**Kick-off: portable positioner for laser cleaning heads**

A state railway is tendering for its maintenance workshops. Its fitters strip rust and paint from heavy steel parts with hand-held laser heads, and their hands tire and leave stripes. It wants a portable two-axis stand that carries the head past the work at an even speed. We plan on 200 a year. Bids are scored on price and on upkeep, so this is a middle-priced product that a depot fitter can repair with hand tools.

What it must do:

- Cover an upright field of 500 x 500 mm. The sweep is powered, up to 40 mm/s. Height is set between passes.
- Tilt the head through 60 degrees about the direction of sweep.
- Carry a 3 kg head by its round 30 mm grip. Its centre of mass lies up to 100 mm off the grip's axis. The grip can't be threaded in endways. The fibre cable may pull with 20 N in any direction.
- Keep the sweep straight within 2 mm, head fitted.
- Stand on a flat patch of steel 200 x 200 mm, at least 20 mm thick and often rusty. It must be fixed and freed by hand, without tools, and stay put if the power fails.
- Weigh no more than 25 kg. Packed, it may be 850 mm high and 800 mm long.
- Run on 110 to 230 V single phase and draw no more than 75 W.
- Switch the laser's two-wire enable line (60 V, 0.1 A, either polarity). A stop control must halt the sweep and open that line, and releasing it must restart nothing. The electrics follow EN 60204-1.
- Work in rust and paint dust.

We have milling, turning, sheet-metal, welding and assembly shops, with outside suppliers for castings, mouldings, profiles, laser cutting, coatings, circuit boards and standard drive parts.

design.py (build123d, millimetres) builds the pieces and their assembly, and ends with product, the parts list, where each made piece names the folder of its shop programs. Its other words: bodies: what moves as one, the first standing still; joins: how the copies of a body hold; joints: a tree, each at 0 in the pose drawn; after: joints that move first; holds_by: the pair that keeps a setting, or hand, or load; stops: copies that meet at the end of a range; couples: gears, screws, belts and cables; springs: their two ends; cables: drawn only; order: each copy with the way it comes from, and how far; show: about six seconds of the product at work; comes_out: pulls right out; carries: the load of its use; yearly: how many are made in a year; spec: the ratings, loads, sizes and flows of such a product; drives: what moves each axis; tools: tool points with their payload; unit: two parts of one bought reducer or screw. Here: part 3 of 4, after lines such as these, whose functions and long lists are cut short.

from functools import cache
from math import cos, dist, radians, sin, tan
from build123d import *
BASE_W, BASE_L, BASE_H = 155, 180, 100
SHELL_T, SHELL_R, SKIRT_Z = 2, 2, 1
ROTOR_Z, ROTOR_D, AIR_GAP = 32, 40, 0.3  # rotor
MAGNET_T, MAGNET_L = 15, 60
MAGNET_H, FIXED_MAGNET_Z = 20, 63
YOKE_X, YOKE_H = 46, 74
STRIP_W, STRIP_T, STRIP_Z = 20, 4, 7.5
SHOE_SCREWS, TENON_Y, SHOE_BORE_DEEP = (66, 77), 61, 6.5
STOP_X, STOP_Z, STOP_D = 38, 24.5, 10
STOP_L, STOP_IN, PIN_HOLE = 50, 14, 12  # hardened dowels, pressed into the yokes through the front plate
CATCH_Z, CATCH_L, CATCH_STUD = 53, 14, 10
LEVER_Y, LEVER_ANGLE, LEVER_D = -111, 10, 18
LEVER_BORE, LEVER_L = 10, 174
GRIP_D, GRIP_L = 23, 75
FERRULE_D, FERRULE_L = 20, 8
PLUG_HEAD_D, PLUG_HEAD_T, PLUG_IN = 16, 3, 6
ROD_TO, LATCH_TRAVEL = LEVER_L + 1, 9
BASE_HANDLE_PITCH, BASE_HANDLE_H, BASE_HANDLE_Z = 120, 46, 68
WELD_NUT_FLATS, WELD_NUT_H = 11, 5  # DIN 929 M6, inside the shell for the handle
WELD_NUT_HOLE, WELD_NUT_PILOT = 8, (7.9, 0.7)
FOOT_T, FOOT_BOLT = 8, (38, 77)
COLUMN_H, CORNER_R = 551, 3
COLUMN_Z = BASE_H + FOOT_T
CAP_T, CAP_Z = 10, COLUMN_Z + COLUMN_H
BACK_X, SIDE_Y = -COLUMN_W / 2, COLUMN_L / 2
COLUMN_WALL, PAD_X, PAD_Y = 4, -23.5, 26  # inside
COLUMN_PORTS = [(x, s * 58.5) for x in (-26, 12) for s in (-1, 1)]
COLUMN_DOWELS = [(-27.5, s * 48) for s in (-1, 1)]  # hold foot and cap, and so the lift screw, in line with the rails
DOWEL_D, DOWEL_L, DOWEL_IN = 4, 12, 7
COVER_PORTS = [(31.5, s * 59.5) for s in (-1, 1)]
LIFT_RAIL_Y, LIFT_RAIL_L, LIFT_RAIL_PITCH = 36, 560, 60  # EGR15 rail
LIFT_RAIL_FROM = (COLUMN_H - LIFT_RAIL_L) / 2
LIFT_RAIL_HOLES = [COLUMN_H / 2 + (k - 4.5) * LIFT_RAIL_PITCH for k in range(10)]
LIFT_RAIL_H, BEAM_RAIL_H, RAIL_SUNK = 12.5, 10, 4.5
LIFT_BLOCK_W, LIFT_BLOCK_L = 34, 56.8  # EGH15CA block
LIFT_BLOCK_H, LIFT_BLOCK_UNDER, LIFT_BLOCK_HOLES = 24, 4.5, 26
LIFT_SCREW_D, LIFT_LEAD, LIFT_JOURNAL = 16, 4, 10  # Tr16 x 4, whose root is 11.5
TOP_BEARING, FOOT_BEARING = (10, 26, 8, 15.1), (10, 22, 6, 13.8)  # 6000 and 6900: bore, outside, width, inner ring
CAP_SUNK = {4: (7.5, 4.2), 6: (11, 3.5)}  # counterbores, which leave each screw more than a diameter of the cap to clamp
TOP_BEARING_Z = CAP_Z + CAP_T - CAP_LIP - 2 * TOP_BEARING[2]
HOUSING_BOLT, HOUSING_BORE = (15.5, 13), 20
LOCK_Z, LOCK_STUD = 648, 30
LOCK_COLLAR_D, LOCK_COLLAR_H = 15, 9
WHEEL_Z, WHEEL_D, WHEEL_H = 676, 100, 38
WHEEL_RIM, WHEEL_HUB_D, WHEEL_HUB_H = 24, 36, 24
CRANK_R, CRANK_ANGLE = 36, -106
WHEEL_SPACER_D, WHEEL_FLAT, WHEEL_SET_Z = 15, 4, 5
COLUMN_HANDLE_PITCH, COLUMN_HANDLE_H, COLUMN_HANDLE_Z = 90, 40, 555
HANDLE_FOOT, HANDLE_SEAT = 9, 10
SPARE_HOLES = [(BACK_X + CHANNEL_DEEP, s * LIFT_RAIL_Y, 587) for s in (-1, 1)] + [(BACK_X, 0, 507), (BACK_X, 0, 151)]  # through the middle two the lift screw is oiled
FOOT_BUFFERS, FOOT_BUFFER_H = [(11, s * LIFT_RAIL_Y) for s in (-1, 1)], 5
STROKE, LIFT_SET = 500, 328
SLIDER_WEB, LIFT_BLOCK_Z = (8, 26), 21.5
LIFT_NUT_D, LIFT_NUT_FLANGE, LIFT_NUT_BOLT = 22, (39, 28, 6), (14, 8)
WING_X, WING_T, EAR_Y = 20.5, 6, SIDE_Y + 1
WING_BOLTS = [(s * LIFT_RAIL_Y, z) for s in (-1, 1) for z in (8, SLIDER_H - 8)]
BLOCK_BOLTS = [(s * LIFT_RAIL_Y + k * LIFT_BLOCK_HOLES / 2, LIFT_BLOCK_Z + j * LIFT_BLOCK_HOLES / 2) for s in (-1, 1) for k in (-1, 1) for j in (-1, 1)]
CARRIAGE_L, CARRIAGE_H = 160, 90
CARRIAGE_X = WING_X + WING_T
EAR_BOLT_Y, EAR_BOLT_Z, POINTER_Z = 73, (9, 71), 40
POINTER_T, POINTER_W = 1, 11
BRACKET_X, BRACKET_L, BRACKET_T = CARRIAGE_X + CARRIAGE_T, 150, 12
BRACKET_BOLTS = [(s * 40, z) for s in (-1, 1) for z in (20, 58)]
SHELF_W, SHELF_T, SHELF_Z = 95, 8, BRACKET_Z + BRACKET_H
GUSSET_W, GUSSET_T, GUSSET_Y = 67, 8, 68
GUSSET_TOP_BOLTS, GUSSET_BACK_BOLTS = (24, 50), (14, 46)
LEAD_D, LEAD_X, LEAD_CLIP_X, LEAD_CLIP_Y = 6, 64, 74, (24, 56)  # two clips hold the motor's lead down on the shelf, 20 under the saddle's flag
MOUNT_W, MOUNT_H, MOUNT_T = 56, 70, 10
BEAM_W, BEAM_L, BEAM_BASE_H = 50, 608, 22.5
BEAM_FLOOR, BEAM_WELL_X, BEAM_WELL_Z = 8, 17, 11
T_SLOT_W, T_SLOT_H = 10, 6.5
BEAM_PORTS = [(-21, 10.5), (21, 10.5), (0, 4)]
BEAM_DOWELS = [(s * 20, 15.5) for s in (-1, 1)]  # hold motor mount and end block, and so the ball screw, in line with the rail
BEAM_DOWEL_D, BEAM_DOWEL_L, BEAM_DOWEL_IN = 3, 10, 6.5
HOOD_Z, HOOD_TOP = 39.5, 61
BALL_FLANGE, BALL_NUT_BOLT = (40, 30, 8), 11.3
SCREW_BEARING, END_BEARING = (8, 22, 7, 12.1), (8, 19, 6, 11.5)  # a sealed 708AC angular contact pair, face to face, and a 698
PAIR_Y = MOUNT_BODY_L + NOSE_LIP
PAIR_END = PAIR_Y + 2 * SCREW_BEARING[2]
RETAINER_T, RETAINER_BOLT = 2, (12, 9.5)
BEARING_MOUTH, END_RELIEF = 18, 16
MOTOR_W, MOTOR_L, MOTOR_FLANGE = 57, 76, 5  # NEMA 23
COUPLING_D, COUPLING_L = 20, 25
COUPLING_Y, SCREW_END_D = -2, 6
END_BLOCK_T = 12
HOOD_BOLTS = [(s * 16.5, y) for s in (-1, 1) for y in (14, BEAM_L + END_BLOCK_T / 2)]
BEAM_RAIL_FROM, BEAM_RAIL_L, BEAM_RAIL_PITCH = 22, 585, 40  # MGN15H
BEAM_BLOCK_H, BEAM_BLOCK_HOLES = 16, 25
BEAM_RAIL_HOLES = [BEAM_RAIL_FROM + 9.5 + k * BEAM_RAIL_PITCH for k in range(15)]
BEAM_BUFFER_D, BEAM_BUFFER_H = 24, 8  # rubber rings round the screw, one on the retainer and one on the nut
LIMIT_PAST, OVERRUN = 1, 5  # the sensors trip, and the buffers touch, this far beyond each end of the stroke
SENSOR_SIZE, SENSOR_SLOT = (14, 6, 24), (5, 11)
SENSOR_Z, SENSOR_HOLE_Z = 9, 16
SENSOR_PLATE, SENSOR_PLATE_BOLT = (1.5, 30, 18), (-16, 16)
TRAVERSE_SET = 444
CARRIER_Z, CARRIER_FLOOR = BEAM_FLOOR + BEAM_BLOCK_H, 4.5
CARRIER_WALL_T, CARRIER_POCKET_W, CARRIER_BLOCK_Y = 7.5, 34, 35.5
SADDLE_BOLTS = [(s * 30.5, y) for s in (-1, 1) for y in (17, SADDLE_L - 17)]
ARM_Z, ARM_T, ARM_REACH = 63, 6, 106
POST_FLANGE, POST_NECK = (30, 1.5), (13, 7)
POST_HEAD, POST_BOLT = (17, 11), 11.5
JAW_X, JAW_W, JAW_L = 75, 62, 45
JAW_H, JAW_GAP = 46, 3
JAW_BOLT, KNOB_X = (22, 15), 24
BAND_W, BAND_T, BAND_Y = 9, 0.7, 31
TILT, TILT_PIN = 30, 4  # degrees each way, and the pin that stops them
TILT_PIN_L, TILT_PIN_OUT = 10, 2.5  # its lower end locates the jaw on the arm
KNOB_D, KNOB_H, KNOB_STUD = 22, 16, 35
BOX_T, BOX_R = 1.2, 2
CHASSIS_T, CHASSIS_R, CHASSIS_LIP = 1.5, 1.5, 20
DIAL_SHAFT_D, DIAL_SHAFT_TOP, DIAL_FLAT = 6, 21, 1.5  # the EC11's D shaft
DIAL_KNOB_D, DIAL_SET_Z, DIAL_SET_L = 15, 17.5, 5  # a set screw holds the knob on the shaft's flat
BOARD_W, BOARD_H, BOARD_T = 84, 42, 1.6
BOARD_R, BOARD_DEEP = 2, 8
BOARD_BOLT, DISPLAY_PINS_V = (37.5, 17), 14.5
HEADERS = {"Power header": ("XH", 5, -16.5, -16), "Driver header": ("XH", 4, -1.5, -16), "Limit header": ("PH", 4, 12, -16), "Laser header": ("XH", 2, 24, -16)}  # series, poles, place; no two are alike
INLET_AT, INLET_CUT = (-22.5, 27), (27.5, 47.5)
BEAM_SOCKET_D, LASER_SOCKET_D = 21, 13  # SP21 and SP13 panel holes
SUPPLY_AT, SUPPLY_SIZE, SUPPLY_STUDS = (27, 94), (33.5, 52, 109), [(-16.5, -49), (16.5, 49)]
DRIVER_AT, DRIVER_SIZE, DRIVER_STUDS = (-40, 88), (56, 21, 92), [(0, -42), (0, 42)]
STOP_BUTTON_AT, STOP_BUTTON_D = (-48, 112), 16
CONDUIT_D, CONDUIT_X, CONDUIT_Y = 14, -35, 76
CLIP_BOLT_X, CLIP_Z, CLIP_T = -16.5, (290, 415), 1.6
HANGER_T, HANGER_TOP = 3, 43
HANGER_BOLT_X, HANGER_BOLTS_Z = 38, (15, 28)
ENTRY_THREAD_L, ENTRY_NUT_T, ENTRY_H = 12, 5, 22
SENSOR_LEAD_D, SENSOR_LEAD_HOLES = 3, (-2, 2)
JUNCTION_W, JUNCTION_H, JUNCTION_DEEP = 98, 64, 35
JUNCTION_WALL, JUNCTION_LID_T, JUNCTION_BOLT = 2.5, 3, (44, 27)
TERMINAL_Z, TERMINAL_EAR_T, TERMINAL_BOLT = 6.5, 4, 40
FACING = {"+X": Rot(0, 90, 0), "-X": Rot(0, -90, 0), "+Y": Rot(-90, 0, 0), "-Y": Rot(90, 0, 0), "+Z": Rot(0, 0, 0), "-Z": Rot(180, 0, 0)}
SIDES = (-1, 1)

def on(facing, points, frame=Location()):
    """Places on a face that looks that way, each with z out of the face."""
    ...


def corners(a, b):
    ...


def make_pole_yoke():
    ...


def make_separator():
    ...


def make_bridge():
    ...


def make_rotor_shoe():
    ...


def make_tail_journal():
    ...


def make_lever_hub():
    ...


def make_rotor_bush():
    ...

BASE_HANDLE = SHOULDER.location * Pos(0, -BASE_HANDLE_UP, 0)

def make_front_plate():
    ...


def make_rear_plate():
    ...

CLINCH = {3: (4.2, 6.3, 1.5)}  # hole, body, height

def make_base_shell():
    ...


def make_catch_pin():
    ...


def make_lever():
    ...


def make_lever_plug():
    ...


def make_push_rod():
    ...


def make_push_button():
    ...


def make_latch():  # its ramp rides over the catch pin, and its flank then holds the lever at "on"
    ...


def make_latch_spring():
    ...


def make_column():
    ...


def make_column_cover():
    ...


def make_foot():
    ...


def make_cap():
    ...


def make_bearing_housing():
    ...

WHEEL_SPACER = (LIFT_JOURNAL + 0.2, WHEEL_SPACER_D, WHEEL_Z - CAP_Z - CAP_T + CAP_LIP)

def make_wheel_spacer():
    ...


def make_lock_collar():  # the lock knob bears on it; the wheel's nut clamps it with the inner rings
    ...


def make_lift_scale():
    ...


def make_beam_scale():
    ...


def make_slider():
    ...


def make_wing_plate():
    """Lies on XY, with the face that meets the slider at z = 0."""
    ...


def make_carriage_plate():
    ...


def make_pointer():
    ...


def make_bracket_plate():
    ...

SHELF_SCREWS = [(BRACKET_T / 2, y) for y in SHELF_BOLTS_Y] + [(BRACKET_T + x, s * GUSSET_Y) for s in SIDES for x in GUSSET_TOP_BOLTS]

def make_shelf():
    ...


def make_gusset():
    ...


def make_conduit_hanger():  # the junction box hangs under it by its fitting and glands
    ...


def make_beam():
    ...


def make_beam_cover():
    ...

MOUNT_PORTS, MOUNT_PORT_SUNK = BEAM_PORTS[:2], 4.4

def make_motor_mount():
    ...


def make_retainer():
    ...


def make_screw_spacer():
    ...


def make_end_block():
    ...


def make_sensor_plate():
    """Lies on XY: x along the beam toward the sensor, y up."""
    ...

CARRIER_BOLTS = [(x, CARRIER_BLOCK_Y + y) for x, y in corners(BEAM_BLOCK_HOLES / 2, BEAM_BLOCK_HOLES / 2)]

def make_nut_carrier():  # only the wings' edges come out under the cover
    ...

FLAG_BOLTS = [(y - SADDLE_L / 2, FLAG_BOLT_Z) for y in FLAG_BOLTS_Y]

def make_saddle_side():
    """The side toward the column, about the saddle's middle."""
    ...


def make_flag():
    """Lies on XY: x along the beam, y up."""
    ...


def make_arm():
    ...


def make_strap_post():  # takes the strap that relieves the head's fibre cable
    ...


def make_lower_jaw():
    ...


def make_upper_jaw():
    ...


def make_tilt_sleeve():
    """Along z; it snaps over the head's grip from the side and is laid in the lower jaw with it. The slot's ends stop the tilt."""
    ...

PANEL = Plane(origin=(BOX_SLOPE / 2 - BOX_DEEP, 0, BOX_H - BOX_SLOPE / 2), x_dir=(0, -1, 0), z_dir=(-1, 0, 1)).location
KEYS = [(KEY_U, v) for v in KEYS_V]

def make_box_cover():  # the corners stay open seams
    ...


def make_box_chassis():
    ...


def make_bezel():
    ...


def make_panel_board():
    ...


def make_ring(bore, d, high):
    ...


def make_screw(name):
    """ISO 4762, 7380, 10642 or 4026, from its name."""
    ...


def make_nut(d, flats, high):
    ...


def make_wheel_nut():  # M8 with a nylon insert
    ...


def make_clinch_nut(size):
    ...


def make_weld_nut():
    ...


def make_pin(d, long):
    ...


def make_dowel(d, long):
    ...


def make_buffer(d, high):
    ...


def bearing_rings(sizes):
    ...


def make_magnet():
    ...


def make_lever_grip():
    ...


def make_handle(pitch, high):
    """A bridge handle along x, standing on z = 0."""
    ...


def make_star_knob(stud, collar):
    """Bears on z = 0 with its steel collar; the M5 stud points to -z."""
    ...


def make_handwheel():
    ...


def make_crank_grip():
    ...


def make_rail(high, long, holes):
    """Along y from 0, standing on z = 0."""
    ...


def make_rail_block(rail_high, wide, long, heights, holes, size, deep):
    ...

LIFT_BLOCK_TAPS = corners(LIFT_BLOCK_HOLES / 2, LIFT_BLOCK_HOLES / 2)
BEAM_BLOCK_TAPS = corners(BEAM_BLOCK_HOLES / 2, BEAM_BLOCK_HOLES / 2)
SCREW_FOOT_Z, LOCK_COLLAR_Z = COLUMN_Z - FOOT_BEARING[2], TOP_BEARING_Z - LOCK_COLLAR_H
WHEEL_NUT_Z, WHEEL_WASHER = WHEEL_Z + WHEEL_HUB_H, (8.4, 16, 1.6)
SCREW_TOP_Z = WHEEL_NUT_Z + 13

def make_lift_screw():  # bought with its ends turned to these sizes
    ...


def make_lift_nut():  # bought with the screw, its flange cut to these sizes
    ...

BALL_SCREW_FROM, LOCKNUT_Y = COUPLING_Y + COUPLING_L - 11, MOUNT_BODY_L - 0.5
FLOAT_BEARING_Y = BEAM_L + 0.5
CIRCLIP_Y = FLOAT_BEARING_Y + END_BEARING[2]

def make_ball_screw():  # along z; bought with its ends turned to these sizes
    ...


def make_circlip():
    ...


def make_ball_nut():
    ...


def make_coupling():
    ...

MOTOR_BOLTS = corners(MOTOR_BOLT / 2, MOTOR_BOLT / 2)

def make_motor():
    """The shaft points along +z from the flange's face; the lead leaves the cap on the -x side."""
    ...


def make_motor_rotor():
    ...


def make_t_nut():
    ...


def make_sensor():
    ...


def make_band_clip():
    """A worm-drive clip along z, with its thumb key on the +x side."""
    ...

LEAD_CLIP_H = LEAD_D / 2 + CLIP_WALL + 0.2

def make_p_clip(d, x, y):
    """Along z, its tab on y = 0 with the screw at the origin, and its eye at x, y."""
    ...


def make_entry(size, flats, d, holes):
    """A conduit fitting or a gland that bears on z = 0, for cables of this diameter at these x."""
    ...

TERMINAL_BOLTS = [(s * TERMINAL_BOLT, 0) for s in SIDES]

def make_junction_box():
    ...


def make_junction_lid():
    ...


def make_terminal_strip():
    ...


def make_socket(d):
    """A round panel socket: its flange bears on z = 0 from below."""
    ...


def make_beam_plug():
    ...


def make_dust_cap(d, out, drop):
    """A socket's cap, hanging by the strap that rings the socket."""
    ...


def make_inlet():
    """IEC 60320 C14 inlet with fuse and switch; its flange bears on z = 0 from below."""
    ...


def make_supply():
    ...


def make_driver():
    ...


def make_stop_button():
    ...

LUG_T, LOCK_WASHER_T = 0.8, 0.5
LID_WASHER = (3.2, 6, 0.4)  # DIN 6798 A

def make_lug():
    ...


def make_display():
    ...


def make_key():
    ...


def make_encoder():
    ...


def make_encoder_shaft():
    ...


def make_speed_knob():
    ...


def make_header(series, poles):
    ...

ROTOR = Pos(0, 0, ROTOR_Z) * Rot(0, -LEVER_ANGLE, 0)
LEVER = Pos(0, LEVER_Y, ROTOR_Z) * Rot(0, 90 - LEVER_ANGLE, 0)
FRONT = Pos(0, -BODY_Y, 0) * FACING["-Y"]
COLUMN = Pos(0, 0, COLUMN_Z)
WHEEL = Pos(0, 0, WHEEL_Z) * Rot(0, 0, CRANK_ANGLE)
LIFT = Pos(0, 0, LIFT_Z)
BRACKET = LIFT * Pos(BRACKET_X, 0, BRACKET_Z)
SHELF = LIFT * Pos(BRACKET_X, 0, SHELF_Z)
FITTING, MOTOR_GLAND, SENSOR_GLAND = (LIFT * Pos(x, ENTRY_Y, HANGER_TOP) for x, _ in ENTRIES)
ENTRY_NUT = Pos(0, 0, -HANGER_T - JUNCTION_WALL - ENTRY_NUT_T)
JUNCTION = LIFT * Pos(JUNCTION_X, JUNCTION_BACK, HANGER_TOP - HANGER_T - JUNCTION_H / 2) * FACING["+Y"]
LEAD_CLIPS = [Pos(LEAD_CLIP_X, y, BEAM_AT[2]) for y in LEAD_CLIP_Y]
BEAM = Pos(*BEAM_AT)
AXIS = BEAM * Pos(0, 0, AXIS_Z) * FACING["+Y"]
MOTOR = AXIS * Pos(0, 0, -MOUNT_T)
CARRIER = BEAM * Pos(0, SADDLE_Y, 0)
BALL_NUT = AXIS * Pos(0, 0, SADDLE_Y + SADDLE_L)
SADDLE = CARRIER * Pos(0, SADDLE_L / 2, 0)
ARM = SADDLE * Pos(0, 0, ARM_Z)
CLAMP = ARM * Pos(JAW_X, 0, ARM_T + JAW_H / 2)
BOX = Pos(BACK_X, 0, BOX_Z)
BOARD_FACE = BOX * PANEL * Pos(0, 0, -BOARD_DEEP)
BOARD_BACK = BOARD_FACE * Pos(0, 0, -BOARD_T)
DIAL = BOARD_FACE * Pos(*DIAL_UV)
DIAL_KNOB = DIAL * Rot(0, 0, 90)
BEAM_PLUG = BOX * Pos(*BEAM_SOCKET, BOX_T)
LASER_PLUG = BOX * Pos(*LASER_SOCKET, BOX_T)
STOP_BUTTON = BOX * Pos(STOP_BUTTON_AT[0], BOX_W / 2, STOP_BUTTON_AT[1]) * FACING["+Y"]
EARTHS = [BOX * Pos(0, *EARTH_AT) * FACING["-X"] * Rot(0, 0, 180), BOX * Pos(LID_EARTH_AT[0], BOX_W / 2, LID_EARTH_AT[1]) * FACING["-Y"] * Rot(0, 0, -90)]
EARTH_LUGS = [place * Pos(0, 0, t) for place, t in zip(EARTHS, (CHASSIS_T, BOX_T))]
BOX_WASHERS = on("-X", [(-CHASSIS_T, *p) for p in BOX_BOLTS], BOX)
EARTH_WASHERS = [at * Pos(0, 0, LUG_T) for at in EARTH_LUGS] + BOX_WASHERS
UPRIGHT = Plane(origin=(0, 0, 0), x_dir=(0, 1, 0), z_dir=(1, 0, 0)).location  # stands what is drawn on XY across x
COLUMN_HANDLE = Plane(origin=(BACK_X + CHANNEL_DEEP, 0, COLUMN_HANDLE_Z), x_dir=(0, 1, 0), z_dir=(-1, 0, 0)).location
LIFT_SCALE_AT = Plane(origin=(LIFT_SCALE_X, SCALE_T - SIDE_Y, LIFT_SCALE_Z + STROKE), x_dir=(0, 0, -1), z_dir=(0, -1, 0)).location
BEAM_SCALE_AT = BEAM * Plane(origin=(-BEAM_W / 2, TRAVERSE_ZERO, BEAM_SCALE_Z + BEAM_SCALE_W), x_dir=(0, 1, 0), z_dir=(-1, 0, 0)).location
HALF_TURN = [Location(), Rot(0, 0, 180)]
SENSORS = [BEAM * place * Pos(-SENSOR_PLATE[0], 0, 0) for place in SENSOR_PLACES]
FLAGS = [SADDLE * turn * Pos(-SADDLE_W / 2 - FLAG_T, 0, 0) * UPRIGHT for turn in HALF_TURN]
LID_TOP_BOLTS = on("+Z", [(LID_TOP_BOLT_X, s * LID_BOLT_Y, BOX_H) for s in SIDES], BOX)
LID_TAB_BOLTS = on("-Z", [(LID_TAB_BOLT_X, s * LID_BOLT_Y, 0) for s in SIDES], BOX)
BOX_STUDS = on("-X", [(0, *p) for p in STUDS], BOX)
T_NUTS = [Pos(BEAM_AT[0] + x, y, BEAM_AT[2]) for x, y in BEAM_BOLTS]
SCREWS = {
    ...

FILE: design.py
    "Base handle screw": ("ISO4762 M6x18", on("+Z", [(s * BASE_HANDLE_PITCH / 2, 0, HANDLE_SEAT) for s in SIDES], BASE_HANDLE)),
    "Foot screw": ("ISO7380 M8x25", on("+Z", [(*p, COLUMN_Z) for p in corners(*FOOT_BOLT)])),
    "Column foot screw": ("ISO10642 M6x20", on("-Z", [(*p, BASE_H) for p in COLUMN_PORTS])),
    "Cover foot screw": ("ISO10642 M4x16", on("-Z", [(*p, BASE_H) for p in COVER_PORTS])),
    "Cap screw": ("ISO7380 M6x20", on("+Z", [(*p, CAP_Z + CAP_T - CAP_SUNK[6][1]) for p in COLUMN_PORTS])),
    "Cover cap screw": ("ISO4762 M4x14", on("+Z", [(*p, CAP_Z + CAP_T - CAP_SUNK[4][1]) for p in COVER_PORTS])),
    "Housing screw": ("ISO4762 M4x14", on("+Z", [(*p, CAP_Z + CAP_T - CAP_SUNK[4][1]) for p in corners(*HOUSING_BOLT)])),
    "Lift rail screw": ("ISO4762 M3x12", on("+X", [(PAD_X + LIFT_RAIL_H - RAIL_SUNK, s * LIFT_RAIL_Y, z) for s in SIDES for z in LIFT_RAIL_HOLES], COLUMN)),
    "Column handle screw": ("ISO4762 M6x18", on("+Z", [(s * COLUMN_HANDLE_PITCH / 2, 0, HANDLE_SEAT) for s in SIDES], COLUMN_HANDLE)),
    "Blanking screw": ("ISO7380 M4x6", on("-X", SPARE_HOLES)),
    "Wheel set screw": ("ISO4026 M5x12", on("-X", [(-WHEEL_FLAT - 12, 0, WHEEL_SET_Z)], WHEEL)),
    "Lift nut screw": ("ISO4762 M4x14", on("-Z", [(*p, SLIDER_WEB[0] - LIFT_NUT_FLANGE[2]) for p in corners(*LIFT_NUT_BOLT)], LIFT)),
    "Block screw": ("ISO4762 M4x30", on("+X", [(CARRIAGE_X, *p) for p in BLOCK_BOLTS], LIFT)),
    "Wing screw": ("ISO4762 M5x16", on("+X", [(CARRIAGE_X, *p) for p in WING_BOLTS], LIFT)),
    "Ear screw": ("ISO10642 M5x16", on("-X", [(WING_X, s * EAR_BOLT_Y, z) for s in SIDES for z in EAR_BOLT_Z], LIFT)),
    "Pointer screw": ("ISO7380 M5x16", on("-X", [(WING_X - POINTER_T, -EAR_BOLT_Y, POINTER_Z), (WING_X, EAR_BOLT_Y, POINTER_Z)], LIFT)),
    "Bracket screw": ("ISO4762 M6x20", on("+X", [(BRACKET_X + BRACKET_T, *p) for p in BRACKET_BOLTS], LIFT)),
    "Gusset screw": ("ISO10642 M4x20", on("-X", [(0, s * GUSSET_Y, z) for s in SIDES for z in GUSSET_BACK_BOLTS], BRACKET)),
    "Shelf screw": ("ISO10642 M4x16", on("+Z", [(*p, SHELF_T) for p in SHELF_SCREWS], SHELF)),
    "Hanger screw": ("ISO7380 M4x10", on("+Y", [(HANGER_BOLT_X, CARRIAGE_L / 2 + HANGER_T, z) for z in HANGER_BOLTS_Z], LIFT)),
    "Terminal screw": ("ISO7380 M3x8", on("+Z", [(*p, TERMINAL_Z + TERMINAL_EAR_T) for p in TERMINAL_BOLTS], JUNCTION)),
    "Junction lid screw": ("ISO7380 M3x8", on("+Z", [(*p, JUNCTION_DEEP + JUNCTION_LID_T) for p in corners(*JUNCTION_BOLT)], JUNCTION)),
    "Lead clip screw": ("ISO7380 M4x8", [at * Pos(0, 0, CLIP_T) for at in LEAD_CLIPS]),
    "Beam screw": ("ISO4762 M5x14", [at * Pos(0, 0, -SHELF_T) * FACING["-Z"] for at in T_NUTS]),
    "Beam rail screw": ("ISO4762 M3x12", on("+Z", [(0, y, BEAM_FLOOR + BEAM_RAIL_H - RAIL_SUNK) for y in BEAM_RAIL_HOLES], BEAM)),
    "Mount screw": ("ISO4762 M4x14", on("-Y", [(x, MOUNT_PORT_SUNK - MOUNT_T, z) for x, z in MOUNT_PORTS], BEAM)),
    "End block screw": ("ISO7380 M4x20", on("+Y", [(x, BEAM_L + END_BLOCK_T, z) for x, z in BEAM_PORTS], BEAM)),
    "Retainer screw": ("ISO7380 M3x8", on("+Z", [(*p, PAIR_END + RETAINER_T) for p in corners(*RETAINER_BOLT)], AXIS)),
    "Motor screw": ("ISO4762 M4x14", on("-Z", [(*p, -MOTOR_FLANGE) for p in MOTOR_BOLTS], MOTOR)),
    "Beam cover screw": ("ISO7380 M3x10", on("+Z", [(*p, HOOD_TOP) for p in HOOD_BOLTS], BEAM)),
    "Sensor plate screw": ("ISO7380 M3x8", [at * Pos(0, *SENSOR_PLATE_BOLT) * FACING["-X"] for at in SENSORS]),
    "Sensor screw": ("ISO7380 M3x20", [at * Pos(-SENSOR_SIZE[0], 0, SENSOR_HOLE_Z) * FACING["-X"] for at in SENSORS]),
    "Carrier screw": ("ISO10642 M3x8", on("+Z", [(*p, CARRIER_Z + CARRIER_FLOOR) for p in CARRIER_BOLTS], CARRIER)),
    "Ball nut screw": ("ISO4762 M4x14", on("+Z", [(*p, BALL_FLANGE[2]) for p in corners(BALL_NUT_BOLT, BALL_NUT_BOLT)], BALL_NUT)),
    "Saddle screw": ("ISO10642 M3x35", on("+Z", [(*p, ARM_Z + ARM_T) for p in SADDLE_BOLTS], CARRIER)),
    "Flag screw": ("ISO7380 M3x8", [at * Pos(*p, 0) * FACING["-Z"] for at in FLAGS for p in FLAG_BOLTS]),
    "Post screw": ("ISO4762 M3x6", on("+Z", [(s * POST_BOLT, 0, ARM_T + POST_FLANGE[1]) for s in SIDES], ARM)),
    "Jaw screw": ("ISO4762 M5x14", on("-Z", [(JAW_X + x, y, 0) for x, y in corners(*JAW_BOLT)], ARM)),
    "Box screw": ("ISO7380 M4x8", [at * Pos(0, 0, LOCK_WASHER_T) for at in BOX_WASHERS]),
    "Lid screw": ("ISO7380 M3x6", [at * Pos(0, 0, LID_WASHER[2]) for at in LID_TOP_BOLTS + LID_TAB_BOLTS]),
    "Board screw": ("ISO7380 M3x6", on("-Z", corners(*BOARD_BOLT), BOARD_BACK)),
    "Knob set screw": ("ISO4026 M3x5", on("+X", [(DIAL_FLAT + DIAL_SET_L, 0, DIAL_SET_Z)], DIAL_KNOB)),
    "Clip screw": ("ISO7380 M4x8", on("+Y", [(CLIP_BOLT_X, SIDE_Y + CLIP_T, z) for z in CLIP_Z])),
}


def screws(name):
    standard, places = SCREWS[name]
    return [place * make_screw(standard) for place in places]


if __name__ == "__main__":
    yoke, magnet, shoe, bush, stop_pin = make_pole_yoke(), make_magnet(), make_rotor_shoe(), make_rotor_bush(), make_dowel(STOP_D, STOP_L)
    lift_rail = make_rail(LIFT_RAIL_H, LIFT_RAIL_L, [z - LIFT_RAIL_FROM for z in LIFT_RAIL_HOLES])
    lift_block = make_rail_block(LIFT_RAIL_H, LIFT_BLOCK_W, LIFT_BLOCK_L, (LIFT_BLOCK_UNDER, LIFT_BLOCK_H), LIFT_BLOCK_TAPS, 4, 6)
    beam_rail = make_rail(BEAM_RAIL_H, BEAM_RAIL_L, [y - BEAM_RAIL_FROM for y in BEAM_RAIL_HOLES])
    beam_block = make_rail_block(BEAM_RAIL_H, 32, 58.8, (4, BEAM_BLOCK_H), BEAM_BLOCK_TAPS, 3, 4)
    top_inner, top_outer = bearing_rings(TOP_BEARING)
    foot_inner, foot_outer = bearing_rings(FOOT_BEARING)
    screw_inner, screw_outer = bearing_rings(SCREW_BEARING)
    end_inner, end_outer = bearing_rings(END_BEARING)
    top_bearings = [Pos(0, 0, TOP_BEARING_Z + k * TOP_BEARING[2]) for k in (0, 1)]
    screw_bearings = [AXIS * Pos(0, 0, PAIR_Y + k * SCREW_BEARING[2]) for k in (0, 1)]
    foot_buffer, beam_buffer, dowel = make_buffer(10, FOOT_BUFFER_H), make_ring(BEARING_MOUTH, BEAM_BUFFER_D, BEAM_BUFFER_H), make_dowel(DOWEL_D, DOWEL_L)
    beam_buffers = [AXIS * Pos(0, 0, PAIR_END + RETAINER_T), BALL_NUT * Pos(0, 0, BALL_FLANGE[2])]
    dowels = on("-Z", [(*p, DOWEL_IN) for p in COLUMN_DOWELS], COLUMN) + on("+Z", [(*p, COLUMN_H - DOWEL_IN) for p in COLUMN_DOWELS], COLUMN)
    beam_dowel = make_dowel(BEAM_DOWEL_D, BEAM_DOWEL_L)
    beam_dowels = on("-Y", [(x, BEAM_DOWEL_IN, z) for x, z in BEAM_DOWELS], BEAM) + on("+Y", [(x, BEAM_L - BEAM_DOWEL_IN, z) for x, z in BEAM_DOWELS], BEAM)
    gusset, side, flag, sensor, sensor_plate, t_nut = make_gusset(), make_saddle_side(), make_flag(), make_sensor(), make_sensor_plate(), make_t_nut()

    clamp_knob, key, lug = make_star_knob(KNOB_STUD, KNOB_H - 11), make_key(), make_lug()
    clip, lead_clip = make_p_clip(CONDUIT_D + 0.4, CONDUIT_X - CLIP_BOLT_X, CONDUIT_Y - SIDE_Y), make_p_clip(LEAD_D, LEAD_X - LEAD_CLIP_X, LEAD_CLIP_H)
    handle_nut, lid_nut, stud, earth_stud = make_weld_nut(), make_clinch_nut(3), make_pin(3, 10), make_pin(4, 10)
    headers = {name: BOARD_BACK * Pos(u, v) * FACING["-Z"] * make_header(series, poles) for name, (series, poles, u, v) in HEADERS.items()}

    assembly = Compound(children=[
        *[turn * yoke for turn in HALF_TURN],  # Pole yoke
        Pos(0, 0, STRIP_Z) * make_separator(),  # Separator-1
        *[Pos(0, s * MAGNET_L / 2, FIXED_MAGNET_Z) * magnet for s in SIDES],  # Fixed magnet
        Pos(0, 0, YOKE_H) * make_bridge(),  # Bridge-1
        *screws("Yoke screw"),  # Yoke screw
        *[ROTOR * turn * shoe for turn in HALF_TURN],  # Rotor shoe
        *[ROTOR * Pos(0, s * MAGNET_L / 2, 0) * magnet for s in SIDES],  # Rotor magnet
        ROTOR * Pos(0, -TENON_Y, 0) * FACING["-Y"] * make_lever_hub(),  # Lever hub-1
        ROTOR * Pos(0, TENON_Y, 0) * FACING["+Y"] * make_tail_journal(),  # Tail journal-1
        *screws("Shoe screw"),  # Shoe screw
        FRONT * make_front_plate(),  # Front plate-1
        HALF_TURN[1] * FRONT * make_rear_plate(),  # Rear plate-1
        *[turn * FRONT * Pos(0, ROTOR_Z) * bush for turn in HALF_TURN],  # Rotor bush
        *screws("End plate screw"),  # End plate screw
        *[FRONT * Pos(s * STOP_X, STOP_Z, -STOP_IN) * stop_pin for s in SIDES],  # Stop pin
        FRONT * Pos(-STOP_X, CATCH_Z) * make_catch_pin(),  # Catch pin-1
        Location() * make_base_shell(),  # Base shell-1
        *[at * handle_nut for at in on("-Z", [(s * BASE_HANDLE_PITCH / 2, 0, -SHELL_T) for s in SIDES], BASE_HANDLE)],  # Handle nut
        BASE_HANDLE * make_handle(BASE_HANDLE_PITCH, BASE_HANDLE_H),  # Base handle-1
        *screws("Base handle screw"),  # Base handle screw
        LEVER * make_lever(),  # Lever-1
        LEVER * make_lever_plug(),  # Lever plug-1
        LEVER * Pos(0, 0, LEVER_L - GRIP_L) * make_lever_grip(),  # Lever grip-1
        LEVER * Pos(0, 0, LEVER_L - GRIP_L - FERRULE_L) * make_ring(LEVER_D + 0.1, FERRULE_D, FERRULE_L),  # Grip ferrule-1
        *screws("Hub screw"),  # Hub screw
        LEVER * make_push_rod(),  # Push rod-1
        LEVER * Pos(0, 0, ROD_TO) * make_push_button(),  # Push button-1
        LEVER * make_latch(),  # Latch-1
        *screws("Latch screw"),  # Latch screw
        LEVER * Pos(0, 0, PLUG_IN) * make_latch_spring(),  # Latch spring-1

        Pos(0, 0, BASE_H) * make_foot(),  # Foot-1
        *screws("Foot screw"),  # Foot screw
        COLUMN * make_column(),  # Column-1
        *[at * dowel for at in dowels],  # Column dowel
        COLUMN * make_column_cover(),  # Column cover-1
        *screws("Column foot screw"),  # Column foot screw
        *screws("Cover foot screw"),  # Cover foot screw
        *[at * foot_buffer for at in on("-Z", FOOT_BUFFERS, COLUMN)],  # Foot buffer
        *[COLUMN * Pos(PAD_X, s * LIFT_RAIL_Y, LIFT_RAIL_FROM) * UPRIGHT * lift_rail for s in SIDES],  # Lift rail
        *screws("Lift rail screw"),  # Lift rail screw
        Pos(0, 0, CAP_Z) * make_cap(),  # Cap-1
        *screws("Cap screw"),  # Cap screw
        *screws("Cover cap screw"),  # Cover cap screw
        Pos(0, 0, CAP_Z) * make_bearing_housing(),  # Bearing housing-1
        *screws("Housing screw"),  # Housing screw
        *[at * top_outer for at in top_bearings],  # Top bearing outer
        *[at * top_inner for at in top_bearings],  # Top bearing inner
        Pos(0, 0, SCREW_FOOT_Z) * foot_outer,  # Foot bearing outer-1
        Pos(0, 0, SCREW_FOOT_Z) * foot_inner,  # Foot bearing inner-1
        Rot(0, 0, CRANK_ANGLE) * make_lift_screw(),  # Lift screw-1
        Pos(0, 0, LOCK_COLLAR_Z) * make_lock_collar(),  # Lock collar-1
        Pos(0, 0, WHEEL_Z - WHEEL_SPACER[2]) * make_wheel_spacer(),  # Wheel spacer-1
        WHEEL * make_handwheel(),  # Handwheel-1
        *screws("Wheel set screw"),  # Wheel set screw
        Pos(0, 0, WHEEL_NUT_Z) * make_ring(*WHEEL_WASHER),  # Wheel washer-1
        Pos(0, 0, WHEEL_NUT_Z + WHEEL_WASHER[2]) * make_wheel_nut(),  # Wheel nut-1
        WHEEL * Pos(CRANK_R, 0, WHEEL_H) * make_crank_grip(),  # Crank grip-1
        Pos(-LOCK_COLLAR_D / 2 - LOCK_STUD, 0, LOCK_Z) * FACING["-X"] * make_star_knob(LOCK_STUD, 0.5),  # Lock knob-1
        LIFT_SCALE_AT * make_lift_scale(),  # Lift scale-1
        COLUMN_HANDLE * make_handle(COLUMN_HANDLE_PITCH, COLUMN_HANDLE_H),  # Column handle-1
        *screws("Column handle screw"),  # Column handle screw
        *screws("Blanking screw"),  # Blanking screw

        *[LIFT * Pos(PAD_X, s * LIFT_RAIL_Y, LIFT_BLOCK_Z) * UPRIGHT * lift_block for s in SIDES],  # Lift block
        LIFT * make_slider(),  # Slider-1
        LIFT * Pos(0, 0, SLIDER_WEB[0]) * make_lift_nut(),  # Lift nut-1
        *screws("Lift nut screw"),  # Lift nut screw
        LIFT * Pos(WING_X, 0, 0) * UPRIGHT * make_wing_plate(),  # Wing plate-1
        *screws("Block screw"),  # Block screw
        *screws("Wing screw"),  # Wing screw
        LIFT * Pos(CARRIAGE_X, 0, 0) * make_carriage_plate(),  # Carriage plate-1
        *screws("Ear screw"),  # Ear screw
        LIFT * Pos(0, 0, POINTER_Z) * make_pointer(),  # Pointer-1
        *screws("Pointer screw"),  # Pointer screw
        BRACKET * make_bracket_plate(),  # Bracket plate-1
        *screws("Bracket screw"),  # Bracket screw
        *[BRACKET * Pos(BRACKET_T, s * GUSSET_Y, 0) * gusset for s in SIDES],  # Gusset
        *screws("Gusset screw"),  # Gusset screw
        SHELF * make_shelf(),  # Shelf-1
        *screws("Shelf screw"),  # Shelf screw
        *[at * FACING["-Y"] * lead_clip for at in LEAD_CLIPS],  # Lead clip
        *screws("Lead clip screw"),  # Lead clip screw
        LIFT * make_conduit_hanger(),  # Conduit hanger-1
        *screws("Hanger screw"),  # Hanger screw
        FITTING * make_entry(16, 21, CONDUIT_D + 0.2, [0]),  # Conduit fitting-1
        MOTOR_GLAND * make_entry(12, 15, LEAD_D, [0]),  # Motor gland-1
        SENSOR_GLAND * make_entry(12, 15, SENSOR_LEAD_D, SENSOR_LEAD_HOLES),  # Sensor gland-1
        JUNCTION * make_junction_box(),  # Junction box-1
        FITTING * ENTRY_NUT * make_nut(16, 22, ENTRY_NUT_T),  # Fitting nut-1
        *[at * ENTRY_NUT * make_nut(12, 17, ENTRY_NUT_T) for at in (MOTOR_GLAND, SENSOR_GLAND)],  # Gland nut
        JUNCTION * Pos(0, 0, TERMINAL_Z) * make_terminal_strip(),  # Terminal strip-1
        *screws("Terminal screw"),  # Terminal screw
        JUNCTION * Pos(0, 0, JUNCTION_DEEP) * make_junction_lid(),  # Junction lid-1
        *screws("Junction lid screw"),  # Junction lid screw

        BEAM * make_beam(),  # Beam-1
        *[at * beam_dowel for at in beam_dowels],  # Beam dowel
        *[at * t_nut for at in T_NUTS],  # T-nut
        *screws("Beam screw"),  # Beam screw
        BEAM * Pos(0, BEAM_RAIL_FROM, BEAM_FLOOR) * beam_rail,  # Beam rail-1
        *screws("Beam rail screw"),  # Beam rail screw
        BEAM * make_motor_mount(),  # Motor mount-1
        *screws("Mount screw"),  # Mount screw
        BEAM * Pos(0, BEAM_L, 0) * make_end_block(),  # End block-1
        *screws("End block screw"),  # End block screw
        *[at * beam_buffer for at in beam_buffers],  # Beam buffer
        *[at * screw_outer for at in screw_bearings],  # Screw bearing outer
        *[at * screw_inner for at in screw_bearings],  # Screw bearing inner
        AXIS * Pos(0, 0, FLOAT_BEARING_Y) * end_outer,  # End bearing outer-1
        AXIS * Pos(0, 0, FLOAT_BEARING_Y) * end_inner,  # End bearing inner-1
        AXIS * Pos(0, 0, PAIR_END) * make_retainer(),  # Retainer-1
        *screws("Retainer screw"),  # Retainer screw
        AXIS * make_ball_screw(),  # Ball screw-1
        AXIS * Pos(0, 0, LOCKNUT_Y) * make_screw_spacer(),  # Screw spacer-1
        AXIS * Pos(0, 0, LOCKNUT_Y - 4) * make_nut(8, 13, 4),  # Locknut-1
        AXIS * Pos(0, 0, CIRCLIP_Y) * make_circlip(),  # Circlip-1
        AXIS * Pos(0, 0, COUPLING_Y) * Rot(0, 0, 180) * make_coupling(),  # Coupling-1
        MOTOR * make_motor(),  # Motor-1
        MOTOR * make_motor_rotor(),  # Motor rotor-1
        *screws("Motor screw"),  # Motor screw
        BEAM * make_beam_cover(),  # Beam cover-1
        *screws("Beam cover screw"),  # Beam cover screw
        BEAM_SCALE_AT * make_beam_scale(),  # Beam scale-1
        *[at * UPRIGHT * sensor_plate for at in SENSORS],  # Sensor plate
        *screws("Sensor plate screw"),  # Sensor plate screw
        *[at * sensor for at in SENSORS],  # Limit sensor
        *screws("Sensor screw"),  # Sensor screw

        CARRIER * Pos(0, CARRIER_BLOCK_Y, BEAM_FLOOR) * beam_block,  # Beam block-1
        CARRIER * make_nut_carrier(),  # Nut carrier-1
        *screws("Carrier screw"),  # Carrier screw
        BALL_NUT * make_ball_nut(),  # Ball nut-1
        *screws("Ball nut screw"),  # Ball nut screw
        *[SADDLE * turn * side for turn in HALF_TURN],  # Saddle side
        *[at * flag for at in FLAGS],  # Flag
        *screws("Flag screw"),  # Flag screw
        ARM * make_arm(),  # Arm-1
        *screws("Saddle screw"),  # Saddle screw
        ARM * Pos(0, 0, ARM_T) * make_strap_post(),  # Strap post-1
        *screws("Post screw"),  # Post screw
        CLAMP * make_lower_jaw(),  # Lower jaw-1
        *screws("Jaw screw"),  # Jaw screw
        CLAMP * Pos(0, 0, -JAW_H / 2 - TILT_PIN_OUT) * make_pin(TILT_PIN, TILT_PIN_L),  # Tilt pin-1
        CLAMP * FACING["-Y"] * make_tilt_sleeve(),  # Tilt sleeve-1
        CLAMP * Pos(0, BAND_Y, 0) * FACING["-Y"] * make_band_clip(),  # Sleeve clip-1
        CLAMP * make_upper_jaw(),  # Upper jaw-1
        *[CLAMP * Pos(s * KNOB_X, 0, JAW_H / 2) * clamp_knob for s in SIDES],  # Clamp knob

        BOX * make_box_chassis(),  # Box chassis-1
        *screws("Box screw"),  # Box screw
        *[at * Pos(0, 0, -BOX_T - CHASSIS_T) * FACING["-Z"] * lid_nut for at in LID_TOP_BOLTS + LID_TAB_BOLTS],  # Lid nut
        *[at * stud for at in BOX_STUDS],  # Chassis stud
        *[at * Pos(0, 0, CHASSIS_T + 4) * make_nut(3, 5.5, 2.4) for at in BOX_STUDS],  # Stud nut
        *[at * earth_stud for at in EARTHS],  # Earth stud
        *[at * lug for at in EARTH_LUGS],  # Earth lug
        *[at * make_ring(4.3, 8, LOCK_WASHER_T) for at in EARTH_WASHERS],  # Earth washer
        *[at * Pos(0, 0, LUG_T + LOCK_WASHER_T) * make_nut(4, 7, 3.2) for at in EARTH_LUGS],  # Earth nut
        BOX * Pos(-CHASSIS_T, *SUPPLY_AT) * make_supply(),  # Power supply-1
        BOX * Pos(-CHASSIS_T, *DRIVER_AT) * make_driver(),  # Stepper driver-1
        BOX * Pos(*INLET_AT, BOX_T) * make_inlet(),  # Mains inlet-1
        BEAM_PLUG * make_socket(BEAM_SOCKET_D),  # Beam socket-1
        BEAM_PLUG * Pos(0, 0, CHASSIS_T) * make_nut(BEAM_SOCKET_D, 25, 4),  # Beam socket nut-1
        BEAM_PLUG * Rot(0, 0, -37) * make_dust_cap(BEAM_SOCKET_D, 25, 32),  # Dust cap-1
        BEAM_PLUG * make_beam_plug(),  # Beam plug-1
        LASER_PLUG * make_socket(LASER_SOCKET_D),  # Laser socket-1
        LASER_PLUG * Pos(0, 0, CHASSIS_T) * make_nut(LASER_SOCKET_D, 17, 4),  # Laser socket nut-1
        LASER_PLUG * Rot(0, 0, -105) * make_dust_cap(LASER_SOCKET_D, 16, 42),  # Laser socket cap-1
        BOX * make_box_cover(),  # Box cover-1
        *[at * make_ring(*LID_WASHER) for at in LID_TOP_BOLTS + LID_TAB_BOLTS],  # Lid lock washer
        *screws("Lid screw"),  # Lid screw
        STOP_BUTTON * make_stop_button(),  # Stop button-1
        STOP_BUTTON * Pos(0, 0, -BOX_T - 3) * make_nut(STOP_BUTTON_D, 19, 3),  # Stop button nut-1
        BOX * PANEL * make_bezel(),  # Bezel-1
        *[at * make_ring(3, CLINCH[3][0], BOARD_DEEP) for at in on("-Z", corners(*BOARD_BOLT), BOX * PANEL)],  # Standoff
        BOARD_BACK * make_panel_board(),  # Panel board-1
        *screws("Board screw"),  # Board screw
        BOARD_FACE * make_display(),  # Display-1
        *[BOARD_FACE * Pos(*p) * key for p in KEYS],  # Key
        DIAL * make_encoder(),  # Encoder-1
        DIAL_KNOB * make_encoder_shaft(),  # Encoder shaft-1
        DIAL_KNOB * make_speed_knob(),  # Speed knob-1
        *screws("Knob set screw"),  # Knob set screw
        headers["Power header"],  # Power header-1
        headers["Driver header"],  # Driver header-1
        headers["Limit header"],  # Limit header-1
        headers["Laser header"],  # Laser header-1
        *[Pos(CLIP_BOLT_X, SIDE_Y, z) * clip for z in CLIP_Z],  # Conduit clip
        *screws("Clip screw"),  # Clip screw
    ])


# ================================================================ the product
ALU, PROFILE, SHEET_ALU = "aluminium 6061-T6", "aluminium 6063-T6", "aluminium 5052-H32"
STAINLESS, TURNING_STAINLESS = "stainless steel 304", "stainless steel 303"
STEEL, TURNING_STEEL, SHEET_STEEL = "mild steel S235", "free-cutting steel 11SMnPb30", "steel DC01"
PIN_STEEL = "alloy steel 42CrMo4"  # bought quenched and tempered
CLEAR_ANODISED, BLACK_ANODISED, WHITE = "anodised aluminium", "black anodised", "white paint"
MADE = {
    "Pole yoke": (STEEL, "nickel"), "Separator": (ALU, "aluminium"), "Bridge": (ALU, "aluminium"), "Rotor shoe": (STEEL, "zinc steel"),
    "Lever hub": (TURNING_STAINLESS, "stainless steel"), "Tail journal": (TURNING_STAINLESS, "stainless steel"), "Rotor bush": ("phosphor bronze", "bronze"),
    "Front plate": (STAINLESS, "stainless steel"), "Rear plate": (STAINLESS, "stainless steel"), "Base shell": (STAINLESS, "stainless steel"),
    "Lever": (STEEL, "zinc steel"), "Lever plug": (TURNING_STEEL, "zinc steel"), "Push rod": (TURNING_STEEL, "zinc steel"),
    "Push button": (TURNING_STEEL, "zinc steel"), "Latch": (TURNING_STAINLESS, "stainless steel"), "Catch pin": (PIN_STEEL, "zinc steel"), "Latch spring": (STAINLESS, "stainless steel"),
    "Foot": (ALU, CLEAR_ANODISED), "Column": (PROFILE, CLEAR_ANODISED), "Column cover": (PROFILE, CLEAR_ANODISED), "Cap": (ALU, CLEAR_ANODISED),
    "Bearing housing": (ALU, "aluminium"), "Wheel spacer": (TURNING_STAINLESS, "stainless steel"), "Lock collar": (TURNING_STAINLESS, "stainless steel"), "Lift scale": (SHEET_ALU, CLEAR_ANODISED),
    "Slider": (ALU, BLACK_ANODISED), "Wing plate": (ALU, CLEAR_ANODISED), "Carriage plate": (ALU, CLEAR_ANODISED), "Pointer": (STAINLESS, "stainless steel"),
    "Bracket plate": (ALU, CLEAR_ANODISED), "Gusset": (ALU, CLEAR_ANODISED), "Shelf": (ALU, CLEAR_ANODISED), "Conduit hanger": (SHEET_ALU, CLEAR_ANODISED),
    "Beam": (PROFILE, CLEAR_ANODISED), "Motor mount": (ALU, BLACK_ANODISED), "End block": (ALU, BLACK_ANODISED), "Retainer": (STAINLESS, "stainless steel"),
    "Screw spacer": (TURNING_STAINLESS, "stainless steel"), "Beam cover": (SHEET_ALU, CLEAR_ANODISED), "Beam scale": (SHEET_ALU, CLEAR_ANODISED),
    "Sensor plate": (STAINLESS, "stainless steel"), "Nut carrier": (ALU, BLACK_ANODISED), "Saddle side": (ALU, BLACK_ANODISED), "Flag": (SHEET_STEEL, "black paint"),
    "Arm": (ALU, BLACK_ANODISED), "Strap post": (TURNING_STAINLESS, "stainless steel"), "Lower jaw": (ALU, BLACK_ANODISED), "Upper jaw": (ALU, BLACK_ANODISED),
    "Tilt sleeve": ("acetal (POM)", "black plastic"), "Box chassis": (SHEET_STEEL, WHITE), "Box cover": (SHEET_STEEL, WHITE), "Bezel": ("acrylic", "#2c2f33 plastic"), "Panel board": ("FR4", "green plastic"),
}


def bought(name, finish=None, grams=None, threads=None, material=None, **more):
    given = dict(bought=name, finish=finish, grams=grams, threads=threads, material=material, **more)
    return {key: value for key, value in given.items() if value is not None}


def thread(male, d, pitch, start, end, x=0, y=0):
    return {"male": male, "d": d, "pitch": pitch, "from": [x, y, start], "to": [x, y, end]}


def ring_nut(name, d, pitch, high):
    return bought(name, "black plastic", 2, [thread(False, d, pitch, 0, high)], "PA6-GF30")


def entry(name, d):
    return bought(name, "black plastic", d / 2, [thread(True, d, 1.5, 0, -ENTRY_THREAD_L)], "PA6")


def socket(name, d, *plug_thread):
    return bought(name, "black plastic", d, [thread(True, d, 1, 0, 8), *plug_thread], "PA6-GF30")


MAGNET = "neodymium block magnet N42 60 x 20 x 15"
LIFT_GUIDE, BEAM_GUIDE = "linear guide EGR15 rail 560 with EGH15CA block, preload Z0", "linear guide MGN15 rail 585 with MGN15H block"
LEAD_SCREW, BALL_SCREW = "lead screw Tr16x4 with bronze flange nut, ends machined", "ball screw SFU1204 with flange nut, ends machined"
BEARING_PAIR = "sealed angular contact ball bearing 708AC-2RZ 8 x 22 x 7, one of a matched pair DF, light preload"
LEVER_GRIP, JUNCTION_BOX = "rubber grip 18 x 75 with steel ferrule", "ABS enclosure 98 x 64 x 38 with lid and M3 inserts, drilled for three entries"
STEPPER, ENCODER = "stepper motor NEMA 23 57 x 76, 1.8 deg, 3 A, 1.9 N m", "rotary encoder EC11 with push switch"
BOUGHT = {
    **{name: bought(standard, "stainless steel") for name, (standard, _) in SCREWS.items()},
    **{name: bought(SCREWS[name][0], "blackened steel") for name in ("Block screw", "Saddle screw", "Flag screw", "Jaw screw", "Sensor screw", "End block screw", "Mount screw")},  # class 12.9 or 10.9
    "Lid screw": bought(SCREWS["Lid screw"][0], WHITE), "Lid lock washer": bought("toothed lock washer DIN 6798 A 3.2", "zinc steel", 0.06),
    "Fixed magnet": bought(MAGNET, "nickel", 135), "Rotor magnet": bought(MAGNET, "nickel", 135),
    "Handle nut": bought("hexagon weld nut DIN 929 M6, A2", "stainless steel", 3, [thread(False, 6, 1, WELD_NUT_H, -WELD_NUT_PILOT[1])], STAINLESS),
    "Lid nut": bought("CLINCH M3"), "Chassis stud": bought("STUD M3x10"), "Earth stud": bought("STUD M4x10"), "Standoff": bought("STANDOFF M3x8"),
    "Stud nut": bought("ISO4032 M3"), "Earth nut": bought("ISO4032 M4"), "Wheel nut": bought("ISO7040 M8"), "Wheel washer": bought("ISO7089 M8"), "Locknut": bought("ISO4035 M8x1"),
    "Circlip": bought("DIN6799 6"), "Tilt pin": bought("ISO2338 4x10"), "Column dowel": bought("ISO2338 4x12"), "Beam dowel": bought("ISO2338 3x10"), "Foot buffer": bought("FOOT 10x5"),
    "Stop pin": bought("hardened dowel pin ISO 8734 10 m6 x 50, martensitic stainless", "stainless steel", 31, material="stainless steel 420"),
    "Beam buffer": bought("rubber buffer ring 24 x 18 x 8, 90 Shore A", "black rubber", 2, material="rubber NBR"),
    **{f"{name} bearing {ring}": bought(f"BEARING {number}") for name, number in (("Top", 6000), ("Foot", 6900), ("End", 698)) for ring in ("inner", "outer")},
    "Screw bearing inner": bought(BEARING_PAIR, "steel", 4), "Screw bearing outer": bought(BEARING_PAIR, "steel", 8),
    "Base handle": bought("bridge handle, 120 centres", "black plastic", 55, material="PA6-GF30"),
    "Column handle": bought("bridge handle, 90 centres", "black plastic", 45, material="PA6-GF30"),
    "Lever grip": bought(LEVER_GRIP, "#303236 rubber", 17, material="rubber NBR"), "Grip ferrule": bought(LEVER_GRIP, "chrome", 4),
    "Handwheel": bought("dished handwheel 100, bore 10, steel hub", "black plastic", 210, material="bakelite", threads=[
        thread(False, 6, 1, WHEEL_H, WHEEL_H - 14, CRANK_R), {"male": False, "d": 5, "pitch": 0.8, "from": [-WHEEL_HUB_D / 2, 0, WHEEL_SET_Z], "to": [-LIFT_JOURNAL / 2, 0, WHEEL_SET_Z]}]),
    "Crank grip": bought("revolving handle 22 x 50, M6", "black plastic", 35, [thread(True, 6, 1, 0, -12)]),
    "Lock knob": bought("star knob 22 with brass-tipped stud M5x30", "black plastic", 9, [thread(True, 5, 0.8, 0, -LOCK_STUD)]),
    "Clamp knob": bought("star knob 22 with steel collar and stud M5x35", "black plastic", 12, [thread(True, 5, 0.8, 0, -KNOB_STUD)]),
    "Sleeve clip": bought("worm-drive hose clip 25 to 40, 9 wide, with thumb key", "stainless steel", 16),
    "Lift rail": bought(LIFT_GUIDE, "steel", 700), "Lift block": bought(LIFT_GUIDE, "steel", 150, [thread(False, 4, 0.7, LIFT_BLOCK_H, LIFT_BLOCK_H - 6, *p) for p in LIFT_BLOCK_TAPS]),
    "Beam rail": bought(BEAM_GUIDE, "steel", 615), "Beam block": bought(BEAM_GUIDE, "steel", 92, [thread(False, 3, 0.5, BEAM_BLOCK_H, BEAM_BLOCK_H - 4, *p) for p in BEAM_BLOCK_TAPS]),
    "Lift screw": bought(LEAD_SCREW, "steel", 700, [thread(True, 8, 1.25, WHEEL_NUT_Z - 1, SCREW_TOP_Z)]), "Lift nut": bought(LEAD_SCREW, "bronze", 70, material="phosphor bronze"),
    "Ball screw": bought(BALL_SCREW, "steel", 465, [thread(True, 8, 1, COUPLING_Y + COUPLING_L + 0.2, LOCKNUT_Y + 3)]), "Ball nut": bought(BALL_SCREW, "steel", 105),
    "Coupling": bought("jaw coupling D20 L25, 6.35 to 6, clamp hubs", "aluminium", 18),
    "Motor": bought(STEPPER, "#1c1d20 paint", 800), "Motor rotor": bought(STEPPER, "steel", 280),
    "T-nut": bought("T-slot nut M5 for slot 6", "zinc steel", 3, [thread(False, 5, 0.8, 0.6, T_SLOT_H - 0.4)]),
    "Limit sensor": bought("optical slot sensor 24 V, NPN, on while its 5 mm slot is clear", "black plastic", 4),
    "Conduit fitting": entry("conduit fitting M16, long thread, for 14 mm conduit", 16), "Fitting nut": ring_nut("gland locknut M16x1.5", 16, 1.5, ENTRY_NUT_T),
    "Motor gland": entry("cable gland M12, long thread", 12), "Sensor gland": entry("cable gland M12, long thread, with insert 2 x 3", 12), "Gland nut": ring_nut("gland locknut M12x1.5", 12, 1.5, ENTRY_NUT_T),
    "Junction box": bought(JUNCTION_BOX, "grey plastic", 48, material="ABS", threads=[
        *[thread(False, 3, 0.5, JUNCTION_DEEP, JUNCTION_DEEP - 7, *p) for p in corners(*JUNCTION_BOLT)], *[thread(False, 3, 0.5, TERMINAL_Z, TERMINAL_Z - 5, *p) for p in TERMINAL_BOLTS]]),
    "Junction lid": bought(JUNCTION_BOX, "grey plastic", 19, material="ABS"), "Terminal strip": bought("screw terminal strip, 9 poles, 8 mm pitch, 6 A", "white plastic", 24, material="PA6"),
    "Conduit clip": bought("nylon P-clip 14", "black plastic", 2, material="PA6"), "Lead clip": bought("nylon P-clip 6", "black plastic", 1, material="PA6"),
    "Power supply": bought("encapsulated power supply IRM-90-24ST, 100-240 V AC to 24 V 3.75 A 90 W", "black plastic", 220),
    "Stepper driver": bought("microstep stepper driver 24 V, 3.2 A peak", "#23262b paint", 110),
    "Mains inlet": bought("mains inlet IEC 60320 C14 250 V with switch and 2 A slow fuse, snap-in", "black plastic", 25, material="PA6-GF30 V0"),
    "Earth lug": bought("ring terminal M4", "tin", 1, material="copper"), "Earth washer": bought("toothed lock washer DIN 6798 A 4.3", "zinc steel", 0.2),
    "Beam socket": socket("panel socket SP21, 9 poles, 5 A", BEAM_SOCKET_D, thread(True, BEAM_SOCKET_D, 1, -3, -11)), "Beam socket nut": ring_nut("SP21 panel nut", BEAM_SOCKET_D, 1, 4),
    "Beam plug": bought("cable plug SP21, 9 poles, 5 A", "#2a2c30 plastic", 28, [thread(False, BEAM_SOCKET_D, 1, -4.5, -11)], "PA6-GF30"),
    "Dust cap": bought("SP21 dust cap with strap", "black rubber", 4, material="TPE"),
    "Laser socket": socket("panel socket SP13, 2 poles", LASER_SOCKET_D), "Laser socket nut": ring_nut("SP13 panel nut", LASER_SOCKET_D, 1, 4),
    "Laser socket cap": bought("SP13 dust cap with strap", "black rubber", 2, material="TPE"),
    "Stop button": bought("emergency stop button 16 mm, 2 NC, 30 V DC 1 A, 125 V DC 0.2 A", "#c0281e plastic", 16, [thread(True, STOP_BUTTON_D, 1, 0, -10)]),
    "Stop button nut": ring_nut("panel nut M16x1", STOP_BUTTON_D, 1, 3),
    "Display": bought("display module 1.3 inch, I2C, 5 V", "#6f6fb8 plastic", 6), "Key": bought("tactile switch 6 x 6 with cap", "#3a3d42 plastic", 1),
    "Encoder": bought(ENCODER, "steel", 4), "Encoder shaft": bought(ENCODER, "aluminium", 2),
    "Speed knob": bought("fluted knob 15, bore 6, tapped M3 for a set screw", "aluminium", 4, [
        {"male": False, "d": 3, "pitch": 0.5, "from": [DIAL_KNOB_D / 2, 0, DIAL_SET_Z], "to": [DIAL_SHAFT_D / 2, 0, DIAL_SET_Z]}]),
    **{name: bought(f"JST {series} header, {poles} poles", "white plastic", 1) for name, (series, poles, _, _) in HEADERS.items()},
}


def every(*names):
    """All copies of these screws, or of (piece, count)."""
    counted = [(name, len(SCREWS[name][1])) if isinstance(name, str) else name for name in names]
    return [f"{name}-{k + 1}" for name, count in counted for k in range(count)]


def one(*names):
    return [f"{name}-1" for name in names]


def point(place, x=0, y=0, z=0):
    return [round(v, 3) for v in (place * Pos(x, y, z)).position]


def way(place, x=0, y=0, z=0):
    return [round(v, 5) for v in (place * Pos(x, y, z)).position - place.position]


def put(copies, side=None, travel=60, **more):
    return {"put": [copies] if isinstance(copies, str) else copies, **({"from": side, "travel": travel} if side else {}), **more}


def group(name, *steps):
    return {"group": name, "steps": list(steps)}


def cable(d, finish, *through):
    return {"d": d, "finish": finish, "through": [list(stop) for stop in through]}


def wire(d, colour, *through):
    """A wire in the control box: (x, y, z) and the heading there."""
    return cable(d, f"{colour} plastic", *[("frame", point(BOX, *at), list(heading)) for at, heading in through])


def hanging(x, down, up, low):
    """A loop in a wire, down at one y and up at another, so that the box's cover comes off with its wires on."""
    z = low + abs(up - down) / 2
    return ((x, down, z), DOWN), ((x, (down + up) / 2, low), PY if up > down else MY), ((x, up, z), UP)


def at_header(name):
    *_, u, v = HEADERS[name]
    return tuple((PANEL * Pos(u, v, -BOARD_DEEP - BOARD_T - 3)).position)


PX, MX, PY, MY, UP, DOWN = [1, 0, 0], [-1, 0, 0], [0, 1, 0], [0, -1, 0], [0, 0, 1], [0, 0, -1]
ALONG_LEVER, OUT_OF_PANEL, INTO_PANEL = way(LEVER, z=1), way(PANEL, z=1), way(PANEL, z=-1)
LEVER_THROW = 180 - 2 * LEVER_ANGLE
TRAVERSE_RANGE = [-TRAVERSE_SET - OVERRUN, STROKE - TRAVERSE_SET + OVERRUN]

BODIES = {
    "frame": one("Column"),
    "rotor": one("Lever hub", "Tail journal", "Lever", "Lever plug", "Lever grip", "Grip ferrule") + every(("Rotor shoe", 2), ("Rotor magnet", 2), "Shoe screw", "Hub screw"),
    "latch": one("Push rod", "Push button", "Latch", "Latch screw"),
    "lift screw": one("Lift screw", "Foot bearing inner", "Lock collar", "Wheel spacer", "Handwheel", "Wheel set screw", "Wheel washer", "Wheel nut", "Crank grip") + every(("Top bearing inner", 2)),
    "lock": one("Lock knob"),
    "lift": one("Slider", "Lift nut", "Wing plate", "Carriage plate", "Pointer", "Bracket plate", "Shelf", "Conduit hanger", "Conduit fitting", "Fitting nut", "Motor gland", "Sensor gland", "Junction box",
                "Junction lid", "Terminal strip", "Beam", "Beam rail", "Motor mount", "End block", "End bearing outer", "Retainer", "Beam buffer", "Motor", "Beam cover", "Beam scale")
    + every(("Lift block", 2), ("Gusset", 2), ("Gland nut", 2), ("Lead clip", 2), ("T-nut", 4), ("Beam dowel", 4), ("Screw bearing outer", 2), ("Sensor plate", 2), ("Limit sensor", 2), "Lift nut screw", "Block screw", "Wing screw",
            "Ear screw", "Pointer screw", "Bracket screw", "Gusset screw", "Shelf screw", "Hanger screw", "Terminal screw", "Junction lid screw", "Lead clip screw", "Beam screw", "Beam rail screw",
            "Mount screw", "End block screw", "Retainer screw", "Motor screw", "Beam cover screw", "Sensor plate screw", "Sensor screw"),
    "ball screw": one("Ball screw", "Screw spacer", "Locknut", "End bearing inner", "Circlip", "Coupling", "Motor rotor") + every(("Screw bearing inner", 2)),
    "saddle": one("Beam block", "Nut carrier", "Ball nut", "Arm", "Strap post", "Lower jaw", "Tilt pin", "Upper jaw") + ["Beam buffer-2"]
    + every(("Saddle side", 2), ("Flag", 2), ("Clamp knob", 2), "Carrier screw", "Ball nut screw", "Flag screw", "Saddle screw", "Post screw", "Jaw screw"),
    "head sleeve": one("Tilt sleeve", "Sleeve clip"),
    "speed knob": one("Encoder shaft", "Speed knob", "Knob set screw"),
}
